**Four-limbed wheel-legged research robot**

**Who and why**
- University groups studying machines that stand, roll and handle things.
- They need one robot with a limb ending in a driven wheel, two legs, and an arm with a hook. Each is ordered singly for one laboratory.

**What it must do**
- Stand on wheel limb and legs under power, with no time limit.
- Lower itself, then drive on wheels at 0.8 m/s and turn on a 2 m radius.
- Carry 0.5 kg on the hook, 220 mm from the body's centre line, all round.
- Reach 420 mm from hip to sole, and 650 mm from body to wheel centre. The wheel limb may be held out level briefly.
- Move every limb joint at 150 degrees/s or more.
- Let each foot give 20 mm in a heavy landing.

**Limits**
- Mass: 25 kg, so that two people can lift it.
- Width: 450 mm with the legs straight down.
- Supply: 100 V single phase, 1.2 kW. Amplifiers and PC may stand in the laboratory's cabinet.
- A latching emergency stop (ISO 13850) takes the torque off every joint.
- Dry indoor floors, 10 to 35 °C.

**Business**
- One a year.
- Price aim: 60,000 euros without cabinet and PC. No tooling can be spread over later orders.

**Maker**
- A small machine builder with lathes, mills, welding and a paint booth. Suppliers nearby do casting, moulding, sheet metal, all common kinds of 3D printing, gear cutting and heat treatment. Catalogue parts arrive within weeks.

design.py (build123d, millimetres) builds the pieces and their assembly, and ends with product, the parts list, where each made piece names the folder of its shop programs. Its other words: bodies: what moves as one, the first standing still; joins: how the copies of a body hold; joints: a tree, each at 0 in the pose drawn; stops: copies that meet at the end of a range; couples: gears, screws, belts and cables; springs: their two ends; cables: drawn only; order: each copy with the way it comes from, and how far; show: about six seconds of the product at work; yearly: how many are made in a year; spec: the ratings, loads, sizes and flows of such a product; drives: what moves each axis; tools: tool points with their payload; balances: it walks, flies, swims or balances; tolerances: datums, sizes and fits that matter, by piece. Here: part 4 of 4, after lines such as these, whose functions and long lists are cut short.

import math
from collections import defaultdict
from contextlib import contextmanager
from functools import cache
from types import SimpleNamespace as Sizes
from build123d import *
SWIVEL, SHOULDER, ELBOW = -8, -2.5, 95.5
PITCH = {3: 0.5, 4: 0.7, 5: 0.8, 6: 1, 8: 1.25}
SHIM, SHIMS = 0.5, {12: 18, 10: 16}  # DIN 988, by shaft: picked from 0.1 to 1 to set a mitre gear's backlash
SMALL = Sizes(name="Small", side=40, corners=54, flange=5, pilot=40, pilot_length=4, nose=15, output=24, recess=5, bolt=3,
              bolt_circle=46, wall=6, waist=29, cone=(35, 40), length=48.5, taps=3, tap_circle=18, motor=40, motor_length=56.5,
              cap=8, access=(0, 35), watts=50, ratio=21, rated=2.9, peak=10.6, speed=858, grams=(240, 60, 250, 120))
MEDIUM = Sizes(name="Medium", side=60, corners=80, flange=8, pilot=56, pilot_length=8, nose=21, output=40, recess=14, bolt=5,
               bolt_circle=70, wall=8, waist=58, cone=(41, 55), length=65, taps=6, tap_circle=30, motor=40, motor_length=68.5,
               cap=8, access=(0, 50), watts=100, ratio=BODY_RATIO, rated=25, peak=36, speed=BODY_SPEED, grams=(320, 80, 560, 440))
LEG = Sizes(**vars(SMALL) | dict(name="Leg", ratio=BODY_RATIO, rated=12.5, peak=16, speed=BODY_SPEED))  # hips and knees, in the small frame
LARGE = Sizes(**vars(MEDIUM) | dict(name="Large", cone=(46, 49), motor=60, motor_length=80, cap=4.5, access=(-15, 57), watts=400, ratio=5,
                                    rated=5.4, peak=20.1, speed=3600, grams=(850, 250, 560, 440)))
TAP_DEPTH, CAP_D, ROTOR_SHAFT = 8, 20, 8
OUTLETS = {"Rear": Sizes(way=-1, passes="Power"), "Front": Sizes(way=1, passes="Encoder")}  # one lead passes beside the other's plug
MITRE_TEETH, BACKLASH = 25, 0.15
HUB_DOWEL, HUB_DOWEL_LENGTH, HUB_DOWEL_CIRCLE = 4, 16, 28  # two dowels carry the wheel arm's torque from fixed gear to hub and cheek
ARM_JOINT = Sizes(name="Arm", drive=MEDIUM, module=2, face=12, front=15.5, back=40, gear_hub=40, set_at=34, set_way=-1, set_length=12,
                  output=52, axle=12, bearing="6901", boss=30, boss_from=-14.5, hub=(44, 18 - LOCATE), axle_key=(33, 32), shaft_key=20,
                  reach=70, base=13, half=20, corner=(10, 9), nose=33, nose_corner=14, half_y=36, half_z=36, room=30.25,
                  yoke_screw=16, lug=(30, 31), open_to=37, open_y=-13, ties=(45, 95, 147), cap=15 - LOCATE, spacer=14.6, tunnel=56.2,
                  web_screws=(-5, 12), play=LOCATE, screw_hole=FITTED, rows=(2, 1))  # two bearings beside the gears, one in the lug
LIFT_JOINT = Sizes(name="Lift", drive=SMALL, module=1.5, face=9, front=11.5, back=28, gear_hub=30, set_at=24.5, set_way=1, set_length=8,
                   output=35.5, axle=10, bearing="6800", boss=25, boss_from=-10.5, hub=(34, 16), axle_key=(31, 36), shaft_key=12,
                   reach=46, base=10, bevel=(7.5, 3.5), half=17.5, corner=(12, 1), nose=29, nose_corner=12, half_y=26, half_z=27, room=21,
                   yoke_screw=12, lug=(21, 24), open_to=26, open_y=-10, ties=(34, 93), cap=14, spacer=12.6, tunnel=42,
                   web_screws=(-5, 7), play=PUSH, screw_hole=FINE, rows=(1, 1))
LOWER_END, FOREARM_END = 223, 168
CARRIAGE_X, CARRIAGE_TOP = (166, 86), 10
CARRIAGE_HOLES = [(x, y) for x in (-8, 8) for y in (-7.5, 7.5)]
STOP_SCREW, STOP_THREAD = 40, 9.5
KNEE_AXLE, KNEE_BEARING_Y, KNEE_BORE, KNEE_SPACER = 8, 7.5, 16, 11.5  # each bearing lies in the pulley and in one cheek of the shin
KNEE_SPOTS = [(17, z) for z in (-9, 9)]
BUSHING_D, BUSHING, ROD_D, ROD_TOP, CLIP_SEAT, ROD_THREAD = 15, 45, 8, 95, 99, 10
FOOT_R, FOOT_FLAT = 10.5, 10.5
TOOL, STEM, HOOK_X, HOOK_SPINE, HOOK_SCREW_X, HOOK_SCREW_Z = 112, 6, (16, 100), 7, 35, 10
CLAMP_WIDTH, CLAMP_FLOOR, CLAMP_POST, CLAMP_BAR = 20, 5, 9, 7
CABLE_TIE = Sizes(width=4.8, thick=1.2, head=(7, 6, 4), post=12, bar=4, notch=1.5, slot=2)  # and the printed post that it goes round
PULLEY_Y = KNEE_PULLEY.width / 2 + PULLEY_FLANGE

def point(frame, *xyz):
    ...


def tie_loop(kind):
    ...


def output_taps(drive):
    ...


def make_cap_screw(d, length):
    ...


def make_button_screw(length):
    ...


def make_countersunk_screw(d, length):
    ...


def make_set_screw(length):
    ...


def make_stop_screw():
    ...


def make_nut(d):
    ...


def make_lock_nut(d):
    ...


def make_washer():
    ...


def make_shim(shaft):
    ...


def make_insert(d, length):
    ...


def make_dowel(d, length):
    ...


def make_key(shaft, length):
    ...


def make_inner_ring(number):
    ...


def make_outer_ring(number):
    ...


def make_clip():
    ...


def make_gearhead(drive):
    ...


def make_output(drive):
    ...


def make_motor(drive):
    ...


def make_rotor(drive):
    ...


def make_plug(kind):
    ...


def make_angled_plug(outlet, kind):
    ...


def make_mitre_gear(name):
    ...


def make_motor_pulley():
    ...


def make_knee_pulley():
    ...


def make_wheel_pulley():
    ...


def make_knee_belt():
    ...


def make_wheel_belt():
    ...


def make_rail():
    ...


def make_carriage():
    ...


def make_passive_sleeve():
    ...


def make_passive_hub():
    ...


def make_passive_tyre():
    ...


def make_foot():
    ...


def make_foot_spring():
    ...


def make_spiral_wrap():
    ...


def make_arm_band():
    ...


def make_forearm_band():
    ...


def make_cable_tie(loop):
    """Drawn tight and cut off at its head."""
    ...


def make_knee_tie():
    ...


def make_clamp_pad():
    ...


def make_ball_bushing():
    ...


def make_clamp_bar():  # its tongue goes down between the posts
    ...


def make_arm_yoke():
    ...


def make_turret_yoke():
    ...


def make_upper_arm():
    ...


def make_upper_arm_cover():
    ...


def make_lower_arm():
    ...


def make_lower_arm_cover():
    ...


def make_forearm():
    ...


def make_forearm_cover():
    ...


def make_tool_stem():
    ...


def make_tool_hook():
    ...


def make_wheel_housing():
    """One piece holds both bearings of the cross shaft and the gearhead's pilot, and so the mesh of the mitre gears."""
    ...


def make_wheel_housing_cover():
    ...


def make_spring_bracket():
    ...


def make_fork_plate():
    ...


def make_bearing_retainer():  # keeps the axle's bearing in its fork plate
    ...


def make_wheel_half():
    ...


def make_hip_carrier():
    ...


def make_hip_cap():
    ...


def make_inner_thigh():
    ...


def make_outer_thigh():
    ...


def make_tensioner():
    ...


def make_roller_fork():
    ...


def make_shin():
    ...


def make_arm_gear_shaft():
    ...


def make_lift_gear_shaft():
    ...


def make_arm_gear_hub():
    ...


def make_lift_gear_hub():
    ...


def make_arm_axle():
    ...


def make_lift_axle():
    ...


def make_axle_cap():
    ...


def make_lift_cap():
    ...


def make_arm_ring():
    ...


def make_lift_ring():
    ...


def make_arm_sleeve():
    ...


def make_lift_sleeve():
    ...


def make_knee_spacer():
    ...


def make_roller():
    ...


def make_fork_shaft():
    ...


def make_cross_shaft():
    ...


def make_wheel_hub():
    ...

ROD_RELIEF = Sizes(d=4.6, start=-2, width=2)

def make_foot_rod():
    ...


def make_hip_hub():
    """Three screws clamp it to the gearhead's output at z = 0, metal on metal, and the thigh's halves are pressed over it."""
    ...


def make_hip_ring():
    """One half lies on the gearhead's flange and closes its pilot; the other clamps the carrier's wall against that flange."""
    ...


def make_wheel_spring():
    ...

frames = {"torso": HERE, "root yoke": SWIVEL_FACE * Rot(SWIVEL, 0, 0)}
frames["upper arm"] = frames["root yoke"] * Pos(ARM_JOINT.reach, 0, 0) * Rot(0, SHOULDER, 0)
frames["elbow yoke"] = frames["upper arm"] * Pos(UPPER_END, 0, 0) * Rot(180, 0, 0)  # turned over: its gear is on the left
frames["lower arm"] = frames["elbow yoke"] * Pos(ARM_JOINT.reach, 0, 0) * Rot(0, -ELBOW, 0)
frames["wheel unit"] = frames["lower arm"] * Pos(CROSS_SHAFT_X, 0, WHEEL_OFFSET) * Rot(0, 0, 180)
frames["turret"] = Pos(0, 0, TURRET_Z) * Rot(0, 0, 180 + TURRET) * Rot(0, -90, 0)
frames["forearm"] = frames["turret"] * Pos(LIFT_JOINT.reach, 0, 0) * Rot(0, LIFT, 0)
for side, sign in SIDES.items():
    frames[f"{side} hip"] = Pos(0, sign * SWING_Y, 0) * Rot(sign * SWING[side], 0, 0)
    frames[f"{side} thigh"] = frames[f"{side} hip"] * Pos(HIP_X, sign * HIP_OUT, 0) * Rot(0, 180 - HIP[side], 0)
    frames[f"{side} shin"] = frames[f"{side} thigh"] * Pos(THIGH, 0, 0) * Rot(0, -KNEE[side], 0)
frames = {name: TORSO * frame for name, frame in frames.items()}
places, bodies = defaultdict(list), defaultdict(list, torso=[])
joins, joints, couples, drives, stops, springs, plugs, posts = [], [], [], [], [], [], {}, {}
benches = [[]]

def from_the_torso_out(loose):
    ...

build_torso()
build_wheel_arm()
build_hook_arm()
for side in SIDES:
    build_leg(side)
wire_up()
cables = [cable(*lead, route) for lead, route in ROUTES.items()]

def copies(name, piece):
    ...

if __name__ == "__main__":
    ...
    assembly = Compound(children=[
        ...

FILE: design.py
        *copies("Arm yoke", make_arm_yoke()),  # Arm yoke
        *copies("Arm gear hub", make_arm_gear_hub()),  # Arm gear hub
        *copies("Upper arm", make_upper_arm()),  # Upper arm
        *copies("Arm sleeve", make_arm_sleeve()),  # Arm sleeve
        *copies("Arm ring", make_arm_ring()),  # Arm ring
        *copies("Arm gear shaft", make_arm_gear_shaft()),  # Arm gear shaft
        *copies("Upper arm cover", make_upper_arm_cover()),  # Upper arm cover
        *copies("Arm axle", make_arm_axle()),  # Arm axle
        *copies("Axle cap", make_axle_cap()),  # Axle cap
        *copies("Lower arm", make_lower_arm()),  # Lower arm
        *copies("Lower arm cover", make_lower_arm_cover()),  # Lower arm cover
        *copies("Wheel housing", make_wheel_housing()),  # Wheel housing
        *copies("Wheel housing cover", make_wheel_housing_cover()),  # Wheel housing cover
        *copies("Spring bracket", make_spring_bracket()),  # Spring bracket
        *copies("Wheel spring", make_wheel_spring()),  # Wheel spring
        *copies("Fork shaft", make_fork_shaft()),  # Fork shaft
        *copies("Cross shaft", make_cross_shaft()),  # Cross shaft
        *copies("Wheel half", make_wheel_half()),  # Wheel half
        *copies("Wheel hub", make_wheel_hub()),  # Wheel hub
        *copies("Fork plate", make_fork_plate()),  # Fork plate
        *copies("Bearing retainer", make_bearing_retainer()),  # Bearing retainer
        *copies("Turret yoke", make_turret_yoke()),  # Turret yoke
        *copies("Lift gear hub", make_lift_gear_hub()),  # Lift gear hub
        *copies("Forearm", make_forearm()),  # Forearm
        *copies("Lift sleeve", make_lift_sleeve()),  # Lift sleeve
        *copies("Lift ring", make_lift_ring()),  # Lift ring
        *copies("Lift gear shaft", make_lift_gear_shaft()),  # Lift gear shaft
        *copies("Forearm cover", make_forearm_cover()),  # Forearm cover
        *copies("Lift axle", make_lift_axle()),  # Lift axle
        *copies("Lift cap", make_lift_cap()),  # Lift cap
        *copies("Tool stem", make_tool_stem()),  # Tool stem
        *copies("Tool hook", make_tool_hook()),  # Tool hook
        *copies("Hip carrier", make_hip_carrier()),  # Hip carrier
        *copies("Hip cap", make_hip_cap()),  # Hip cap
        *copies("Hip ring", make_hip_ring()),  # Hip ring
        *copies("Hip hub", make_hip_hub()),  # Hip hub
        *copies("Inner thigh", make_inner_thigh()),  # Inner thigh
        *copies("Knee spacer", make_knee_spacer()),  # Knee spacer
        *copies("Shin", make_shin()),  # Shin
        *copies("Foot rod", make_foot_rod()),  # Foot rod
        *copies("Outer thigh", make_outer_thigh()),  # Outer thigh
        *copies("Tensioner", make_tensioner()),  # Tensioner
        *copies("Roller fork", make_roller_fork()),  # Roller fork
        *copies("Roller", make_roller()),  # Roller
        *copies("Clamp bar", make_clamp_bar()),  # Clamp bar
        *copies("Medium motor", make_motor(MEDIUM)),  # Medium motor
        *copies("Medium gearhead", make_gearhead(MEDIUM)),  # Medium gearhead
        *copies("Medium rotor", make_rotor(MEDIUM)),  # Medium rotor
        *copies("Medium output", make_output(MEDIUM)),  # Medium output
        *copies("Small motor", make_motor(SMALL)),  # Small motor
        *copies("Small gearhead", make_gearhead(SMALL)),  # Small gearhead
        *copies("Small rotor", make_rotor(SMALL)),  # Small rotor
        *copies("Small output", make_output(SMALL)),  # Small output
        *copies("Leg motor", make_motor(LEG)),  # Leg motor
        *copies("Leg gearhead", make_gearhead(LEG)),  # Leg gearhead
        *copies("Leg rotor", make_rotor(LEG)),  # Leg rotor
        *copies("Leg output", make_output(LEG)),  # Leg output
        *copies("Passive sleeve", make_passive_sleeve()),  # Passive sleeve
        *copies("Passive hub", make_passive_hub()),  # Passive hub
        *copies("Passive tyre", make_passive_tyre()),  # Passive tyre
        *copies("Blue mitre gear", make_mitre_gear("Arm")),  # Blue mitre gear
        *copies("Outer ring 6901", make_outer_ring("6901")),  # Outer ring 6901
        *copies("Inner ring 6901", make_inner_ring("6901")),  # Inner ring 6901
        *copies("Steel mitre gear", make_mitre_gear("Arm")),  # Steel mitre gear
        *copies("Rail", make_rail()),  # Rail
        *copies("Carriage", make_carriage()),  # Carriage
        *copies("Large motor", make_motor(LARGE)),  # Large motor
        *copies("Large gearhead", make_gearhead(LARGE)),  # Large gearhead
        *copies("Large rotor", make_rotor(LARGE)),  # Large rotor
        *copies("Large output", make_output(LARGE)),  # Large output
        *copies("Stop screw", make_stop_screw()),  # Stop screw
        *copies("Wheel pulley", make_wheel_pulley()),  # Wheel pulley
        *copies("Wheel belt", make_wheel_belt()),  # Wheel belt
        *copies("Outer ring 6800", make_outer_ring("6800")),  # Outer ring 6800
        *copies("Inner ring 6800", make_inner_ring("6800")),  # Inner ring 6800
        *copies("Small mitre gear", make_mitre_gear("Lift")),  # Small mitre gear
        *copies("Motor pulley", make_motor_pulley()),  # Motor pulley
        *copies("Knee pulley", make_knee_pulley()),  # Knee pulley
        *copies("Outer ring 608", make_outer_ring("608")),  # Outer ring 608
        *copies("Inner ring 608", make_inner_ring("608")),  # Inner ring 608
        *copies("Outer ring 625", make_outer_ring("625")),  # Outer ring 625
        *copies("Inner ring 625", make_inner_ring("625")),  # Inner ring 625
        *copies("Knee belt", make_knee_belt()),  # Knee belt
        *copies("Ball bushing", make_ball_bushing()),  # Ball bushing
        *copies("Foot", make_foot()),  # Foot
        *copies("Foot spring", make_foot_spring()),  # Foot spring
        *copies("Clip", make_clip()),  # Clip
        *copies("Power plug", make_plug("Power")),  # Power plug
        *copies("Encoder plug", make_plug("Encoder")),  # Encoder plug
        *copies("Rear power plug", make_angled_plug("Rear", "Power")),  # Rear power plug
        *copies("Rear encoder plug", make_angled_plug("Rear", "Encoder")),  # Rear encoder plug
        *copies("Front power plug", make_angled_plug("Front", "Power")),  # Front power plug
        *copies("Front encoder plug", make_angled_plug("Front", "Encoder")),  # Front encoder plug
        *copies("Pair tie", make_cable_tie(tie_loop("Pair"))),  # Pair tie
        *copies("Quad tie", make_cable_tie(tie_loop("Quad"))),  # Quad tie
        *copies("Column tie", make_cable_tie(tie_loop("Column"))),  # Column tie
        *copies("Clamp tie", make_cable_tie(tie_loop("Clamp"))),  # Clamp tie
        *copies("Knee tie", make_knee_tie()),  # Knee tie
        *copies("Clamp pad", make_clamp_pad()),  # Clamp pad
        *copies("Spiral wrap", make_spiral_wrap()),  # Spiral wrap
        *copies("Arm strap", make_arm_band()),  # Arm strap
        *copies("Forearm strap", make_forearm_band()),  # Forearm strap
        *copies("Button screw M4x12", make_button_screw(12)),  # Button screw M4x12
        *copies("Button screw M4x35", make_button_screw(35)),  # Button screw M4x35
        *copies("Button screw M4x8", make_button_screw(8)),  # Button screw M4x8
        *copies("Cap screw M3x16", make_cap_screw(3, 16)),  # Cap screw M3x16
        *copies("Cap screw M3x20", make_cap_screw(3, 20)),  # Cap screw M3x20
        *copies("Cap screw M3x8", make_cap_screw(3, 8)),  # Cap screw M3x8
        *copies("Cap screw M4x12", make_cap_screw(4, 12)),  # Cap screw M4x12
        *copies("Cap screw M4x16", make_cap_screw(4, 16)),  # Cap screw M4x16
        *copies("Cap screw M4x25", make_cap_screw(4, 25)),  # Cap screw M4x25
        *copies("Cap screw M4x50", make_cap_screw(4, 50)),  # Cap screw M4x50
        *copies("Cap screw M4x8", make_cap_screw(4, 8)),  # Cap screw M4x8
        *copies("Cap screw M5x25", make_cap_screw(5, 25)),  # Cap screw M5x25
        *copies("Cap screw M5x80", make_cap_screw(5, 80)),  # Cap screw M5x80
        *copies("Countersunk screw M3x12", make_countersunk_screw(3, 12)),  # Countersunk screw M3x12
        *copies("Countersunk screw M3x6", make_countersunk_screw(3, 6)),  # Countersunk screw M3x6
        *copies("Countersunk screw M3x8", make_countersunk_screw(3, 8)),  # Countersunk screw M3x8
        *copies("Countersunk screw M4x10", make_countersunk_screw(4, 10)),  # Countersunk screw M4x10
        *copies("Countersunk screw M4x12", make_countersunk_screw(4, 12)),  # Countersunk screw M4x12
        *copies("Countersunk screw M4x45", make_countersunk_screw(4, 45)),  # Countersunk screw M4x45
        *copies("Dowel 4x16", make_dowel(HUB_DOWEL, HUB_DOWEL_LENGTH)),  # Dowel 4x16
        *copies("Dowel 5x20", make_dowel(5, 20)),  # Dowel 5x20
        *copies("Dowel 5x24", make_dowel(5, 24)),  # Dowel 5x24
        *copies("Dowel 8x50", make_dowel(8, 50)),  # Dowel 8x50
        *copies("Insert M3x5", make_insert(3, 5)),  # Insert M3x5
        *copies("Insert M4x5", make_insert(4, 5)),  # Insert M4x5
        *copies("Insert M4x8", make_insert(4, 8)),  # Insert M4x8
        *copies("Insert M5x7", make_insert(5, 7)),  # Insert M5x7
        *copies("Key 3x3x12", make_key(10, 12)),  # Key 3x3x12
        *copies("Key 3x3x36", make_key(10, 36)),  # Key 3x3x36
        *copies("Key 4x4x20", make_key(12, 20)),  # Key 4x4x20
        *copies("Key 4x4x32", make_key(12, 32)),  # Key 4x4x32
        *copies("Lock nut M4", make_lock_nut(4)),  # Lock nut M4
        *copies("Lock nut M5", make_lock_nut(5)),  # Lock nut M5
        *copies("Lock nut M8", make_lock_nut(8)),  # Lock nut M8
        *copies("Nut M3", make_nut(3)),  # Nut M3
        *copies("Nut M4", make_nut(4)),  # Nut M4
        *copies("Nut M5", make_nut(5)),  # Nut M5
        *copies("Set screw M4x10", make_set_screw(10)),  # Set screw M4x10
        *copies("Set screw M4x12", make_set_screw(12)),  # Set screw M4x12
        *copies("Set screw M4x6", make_set_screw(6)),  # Set screw M4x6
        *copies("Set screw M4x8", make_set_screw(8)),  # Set screw M4x8
        *copies("Shim 10", make_shim(10)),  # Shim 10
        *copies("Shim 12", make_shim(12)),  # Shim 12
        *copies("Washer M4", make_washer()),  # Washer M4
    ])

# ================================================================ the product
PRINTED = ["Torso right", "Torso left", "Tie plate", "Motor cradle", "Cable clamp", "Clamp bar", "Upper arm", "Upper arm cover", "Lower arm",
           "Lower arm cover", "Wheel housing", "Wheel housing cover", "Spring bracket", "Fork plate", "Bearing retainer", "Wheel half", "Turret yoke",
           "Forearm", "Forearm cover", "Tool stem", "Tool hook", "Hip carrier", "Hip cap", "Inner thigh", "Outer thigh", "Tensioner", "Roller fork",
           "Shin"]
MADE = [("PA12", "#232325 plastic", PRINTED),
        ("alloy steel 42CrMo4", "blackened steel", ["Arm gear shaft", "Lift gear shaft", "Arm gear hub", "Lift gear hub"]),  # from quenched and tempered bar
        ("alloy steel 42CrMo4", "steel", ["Arm axle", "Lift axle", "Fork shaft", "Cross shaft"]),
        ("stainless steel 303", "stainless steel", ["Axle cap", "Lift cap", "Passive axle"]),
        ("hardened shaft steel", "steel", ["Foot rod"]),
        ("brass C360", "brass", ["Arm ring", "Arm sleeve", "Lift ring", "Lift sleeve", "Knee spacer"]),
        ("aluminium 6061-T6", "aluminium", ["Hip ring", "Hip hub"]),
        ("aluminium 6061-T6", "#232325 paint", ["Arm yoke"]),
        ("aluminium 6061-T6", "black paint", ["Wheel hub"]),
        ("acetal (POM)", "black plastic", ["Roller"]),
        ("spring steel", "steel", ["Wheel spring"])]
STANDARDS = {"Cap screw": "ISO4762", "Button screw": "ISO7380", "Countersunk screw": "ISO10642", "Set screw": "ISO4026", "Nut": "ISO4032",
             "Lock nut": "ISO10511", "Insert": "INSERT", "Dowel": "ISO2338", "Inner ring": "BEARING", "Outer ring": "BEARING"}


def thread(d, start, end, male=False):
    return {"male": male, "d": d, "pitch": PITCH[d], "from": list(start), "to": list(end)}


def unit(name, material, finish, grams, threads=()):
    return {"bought": name, "material": material, "finish": finish, "grams": grams} | ({"threads": list(threads)} if threads else {})


def gearmotor_pieces(drive):
    name = f"AC servo gearmotor 100 V {drive.watts} W with 24-bit absolute encoder and planetary gearbox {drive.ratio}:1, flange output"
    taps = [thread(4, (u, v, drive.nose), (u, v, drive.nose - TAP_DEPTH)) for u, v in output_taps(drive)]
    case, rotor, head, output = drive.grams
    return {f"{drive.name} motor": unit(name, "aluminium", "#141416 paint", case), f"{drive.name} rotor": unit(name, "steel", "steel", rotor),
            f"{drive.name} gearhead": unit(name, "aluminium", "aluminium", head), f"{drive.name} output": unit(name, "steel", "#5a554c paint", output, taps)}


def mitre_gear(joint, kind, material, finish, grams):
    tap = thread(4, (0, joint.set_way * joint.gear_hub / 2, joint.set_at), (0, joint.set_way * joint.axle / 2, joint.set_at))
    name = f"mitre gear module {joint.module}, {MITRE_TEETH} teeth, {kind}, keyed bore {joint.axle}, mounting distance {joint.back}"
    return unit(name + (", ordered with two holes in its back" if joint is ARM_JOINT else ""), material, finish, grams, [tap])


pieces = {name: {"folder": name.lower().replace(" ", "_"), "material": material, "finish": finish} for material, finish, names in MADE for name in names}
for name in places:
    kind, _, size = name.rpartition(" ")
    if kind in STANDARDS:
        pieces[name] = {"bought": f"{STANDARDS[kind]} {size}"} | ({"finish": "stainless steel"} if kind in ("Button screw", "Countersunk screw") else {})
    elif kind == "Key":
        pieces[name] = unit(f"parallel key DIN 6885 A {size}", "steel", "steel", round(math.prod(map(int, size.split("x"))) * 0.0075, 1))
    elif kind == "Shim":
        pieces[name] = unit(f"shim ring DIN 988 {size} x {SHIMS[int(size)]} x {SHIM}", "steel", "steel", 0.5)
KNEE_PULLEYS = "flanged timing pulley HTD 5M, 36 teeth, for a 15 belt, without hub"
CASTER, GUIDE = "caster wheel 100 x 25 with ball bearings, rubber tread", "miniature linear guide MGN9, rail 150 with two H carriages"
pieces |= gearmotor_pieces(SMALL) | gearmotor_pieces(LEG) | gearmotor_pieces(MEDIUM) | gearmotor_pieces(LARGE) | {
    "Blue mitre gear": mitre_gear(ARM_JOINT, "hardened and blued steel", "steel", "#1c3f9e paint", 228),
    "Steel mitre gear": mitre_gear(ARM_JOINT, "hardened steel", "steel", "blackened steel", 228),
    "Small mitre gear": mitre_gear(LIFT_JOINT, "hardened steel", "steel", "blackened steel", 85),
    "Wheel pulley": unit("flanged timing pulley HTD 5M, 24 teeth, for a 25 belt, keyed bore 12", "aluminium", "aluminium", 71, [thread(4, (0, 16, 0), (0, 6, 0))]),
    "Wheel belt": unit("timing belt HTD 320-5M-25", "rubber", "black rubber", 30),
    "Motor pulley": unit(f"{KNEE_PULLEYS}, ordered with bore 5 and three bolt holes", "aluminium", "aluminium", 125),
    "Knee pulley": unit(f"{KNEE_PULLEYS}, ordered with bore {KNEE_BORE}, two recesses and two tapped holes", "aluminium", "aluminium", 114,
                        [thread(3, (u, v, PULLEY_Y), (u, v, -PULLEY_Y)) for u, v in KNEE_SPOTS]),
    "Knee belt": unit("timing belt HTD 480-5M-15", "rubber", "#38332e rubber", 27),
    "Washer M4": unit("washer DIN 9021 M4, 4.3 x 12 x 1", "steel", "zinc steel", 0.8),
    "Rail": unit(GUIDE, "steel", "steel", 57),
    "Carriage": unit(GUIDE, "steel", "steel", 26, [thread(3, (u, v, CARRIAGE_TOP), (u, v, CARRIAGE_TOP - 3.5)) for u, v in CARRIAGE_HOLES]),
    "Stop screw": unit(f"shoulder screw ISO 7379 6 x {STOP_SCREW}, M5", "steel", "blackened steel", 13, [thread(5, (0, 0, 0), (0, 0, -STOP_THREAD), True)]),
    "Passive sleeve": unit(CASTER, "steel", "blackened steel", 25),
    "Passive hub": unit(CASTER, "PA6", "#b9b4a6 plastic", 75),
    "Passive tyre": unit(CASTER, "rubber", "#35322f rubber", 50),
    "Ball bushing": unit("linear ball bushing LM8LUU", "steel", "steel", 31),
    "Clip": {"bought": "DIN6799 6"},
    "Foot": unit("rubber ball foot 21 with M6 steel insert", "rubber", "black rubber", 8, [thread(6, (0, 0, FOOT_FLAT), (0, 0, FOOT_FLAT - ROD_THREAD - 2))]),
    "Foot spring": unit("die spring 18 x 9, free length 100, light load, 5.1 N/mm", "spring steel", "#d8922a paint", 70),
    "Clamp pad": unit(f"self-adhesive EPDM rubber strip {CLAMP_WIDTH} x 5", "rubber", "black rubber", 4),
    "Spiral wrap": unit("spiral cable wrap, polyethylene, wound on the cable bundle", "HDPE", "white plastic", 25),
    "Arm strap": unit("hook-and-loop cable strap 13 x 330", "fabric", "black fabric", 3),
    "Forearm strap": unit("hook-and-loop cable strap 13 x 250", "fabric", "black fabric", 2),
}
for kind, poles, grams in (("Power", "4 poles, keyed, 250 V 20 A", 9), ("Encoder", "6 poles, keyed, shielded", 7)):
    pieces[f"{kind} plug"] = unit(f"servo {kind.lower()} plug, straight, {poles}", "PA6", "black plastic", grams)
    for outlet in OUTLETS:
        pieces[f"{outlet} {kind.lower()} plug"] = unit(f"servo {kind.lower()} plug, angled to the {outlet.lower()}, {poles}", "PA6", "black plastic", grams)

for kind, length in (("Pair", 120), ("Quad", 120), ("Column", 160), ("Clamp", 160), ("Knee", 250)):
    pieces[f"{kind} tie"] = unit(f"cable tie {CABLE_TIE.width} x {length}, nylon", "PA6", "black plastic", 1)
pieces["Foot rod"]["threads"] = [thread(6, (0, 0, ROD_RELIEF.start), (0, 0, -ROD_THREAD), True)]
HOOK = list(point(frames["forearm"], FOREARM_END + HOOK_X[1] - 12, 0, STEM + HOOK_SPINE))
STANCE_AXES = ("swivel", "shoulder", "elbow", "wheel", "right swing", "right hip", "right knee", "left swing", "left hip", "left knee")
LOWERING = [((8, 11, 4, -82, -3, -29, 51, 4, -29, 46), 0.6),
            ((8, 20, 4, -21, -1, -68, 74, 6, -68, 68), 0.6),
            ((8, 16, 4, 51, 3, -98, 89, 10, -97, 83), 0.5),
            ((8, 8, 4, 97, 11, -119, 100, 18, -118, 94), 0.6)]
STEER, DRIVING_SHOULDER = 25, (-9, -2)  # the swivel's limit on the wheels; the shoulder running straight, and at that limit

product = {
    "name": "Four-armed wheel-legged robot",
    "yearly": 1,
    "pieces": pieces,
    "bodies": dict(bodies),
    "joins": joins,  # screws in metal and in inserts go in with threadlocker, which is not listed
    # The ranges are the controller's limits for each axis alone. The shoulder folds right back only with the swivel at 45 degrees,
    # a hip only with its leg swung in to 0, and the programmed moves keep the arms clear of the tether
    # On its wheels the swivel's axis stands 34 degrees above the floor, and the controller holds it to STEER either way and the speed
    # to 1 m/s. The shoulder follows, so the wheel steers 15 degrees: a bend of 1.7 m radius, with the mass 28 or more inside the
    # tipping line (43 running straight) and leaning into the bend.
    "joints": from_the_torso_out(joints),
    "couples": couples,
    # The amplifiers run in torque mode. Standing, lowering and driving lie within the rated torques, so the robot stands without a time limit.
    # The wheel arm can be held out level for a short while, with its elbow bent so that the axle is at most 650 out. The controller
    # lowers it at half the time to the trip of the amplifiers' electronic thermal overloads, which guard the motors.
    "drives": drives,
    "stops": stops,
    "springs": springs,
    # Supply: 100 V single phase, 1.2 kW, 30 A breaker with earth-leakage trip, line filter and earth, in a cabinet of its own with
    # the PC and the twelve servo amplifiers. The robot carries no board, battery, fan or brake. Two buttons are on the operator's pendant:
    #   stop, latching, two channels   its safety relay opens all twelve safe-torque-off inputs and drops their contactor at once,
    #                                  without the PC, whose watchdog does the same. The amplifiers short the windings and the robot
    #                                  sinks, so hands go under it only on its wheels or its stand. A reset starts no move.
    #   halt                           an input of the controller: every axis stops and holds where it is
    # Lowering is a programmed move, which the operator calls.
    # Each motor has an amplifier one size above its own, with the current limit at its axis's peak torque and the thermal overload at its
    # rated current, and two cables up the tether, which is drawn as far as its wrap
    #   power, U V W and earth, 4 x 0.75 mm2       encoder, 5 V 0.15 A and serial data, 3 shielded pairs
    #   wheel                                      750 W amplifier, 24 A peak: 4.6 A rated, limit 17.1 A
    #   swivel, shoulder, elbow, both swings       200 W amplifiers, 9.3 A peak: 2.1 A rated, limit 3.0 A, at the swings 1.7 A
    #   both hips, both knees                      100 W amplifiers, 6.5 A peak: 1.1 A rated, limit 1.4 A, at the knees 0.9 A
    #   turret, lift                               100 W amplifiers, 6.5 A peak: 1.1 A rated, limit 4.0 A
    "cables": cables,
    "tools": [{"on": "Tool hook-1", "at": HOOK, "payload_kg": 0.5}],
    "balances": True,  # it stands on its legs only under power, and lifts a foot only while its passive wheels carry it
    "tolerances": {"together": [["Arm gear hub", "Arm yoke"]]},  # the dowel holes; each hub stays with its yoke
    "order": benches[0],
    "show": [
        # it hooks a load and lifts it; the forearm stays 30 degrees off the vertical, so that the hook keeps the handle
        {"move": {"lift": 15, "turret": 10}, "seconds": 0.4},
        {"move": {"lift": -15, "turret": 35}, "seconds": 0.7},
        # it levels its torso over its planted feet, with the elbow shut, and lowers itself onto its passive wheels
        *({"move": dict(zip(STANCE_AXES, stance)), "seconds": seconds} for stance, seconds in LOWERING),
        # it tips forward into its driving posture, which lifts the feet, and reaches out with each leg and folds it
        {"move": {"shoulder": DRIVING_SHOULDER[0], "wheel": 138}, "seconds": 0.3},
        {"move": {"right swing": 30, "right hip": -88, "right knee": -10}, "seconds": 1},
        {"move": {"right swing": -5, "right hip": -122, "right knee": 100, "left swing": 37, "left hip": -87, "left knee": -12}, "seconds": 1},
        # it drives off and steers, with the load held out to the inside of the bend
        {"move": {"left swing": 2, "left hip": -121, "left knee": 98, "wheel": 350}, "seconds": 1},
        {"move": {"wheel": 750, "swivel": STEER - SWIVEL, "shoulder": DRIVING_SHOULDER[1], "turret": -15}, "seconds": 1},
    ],
    "spec": {"grams": 23000, "volts": 100, "watts": 1200},
}
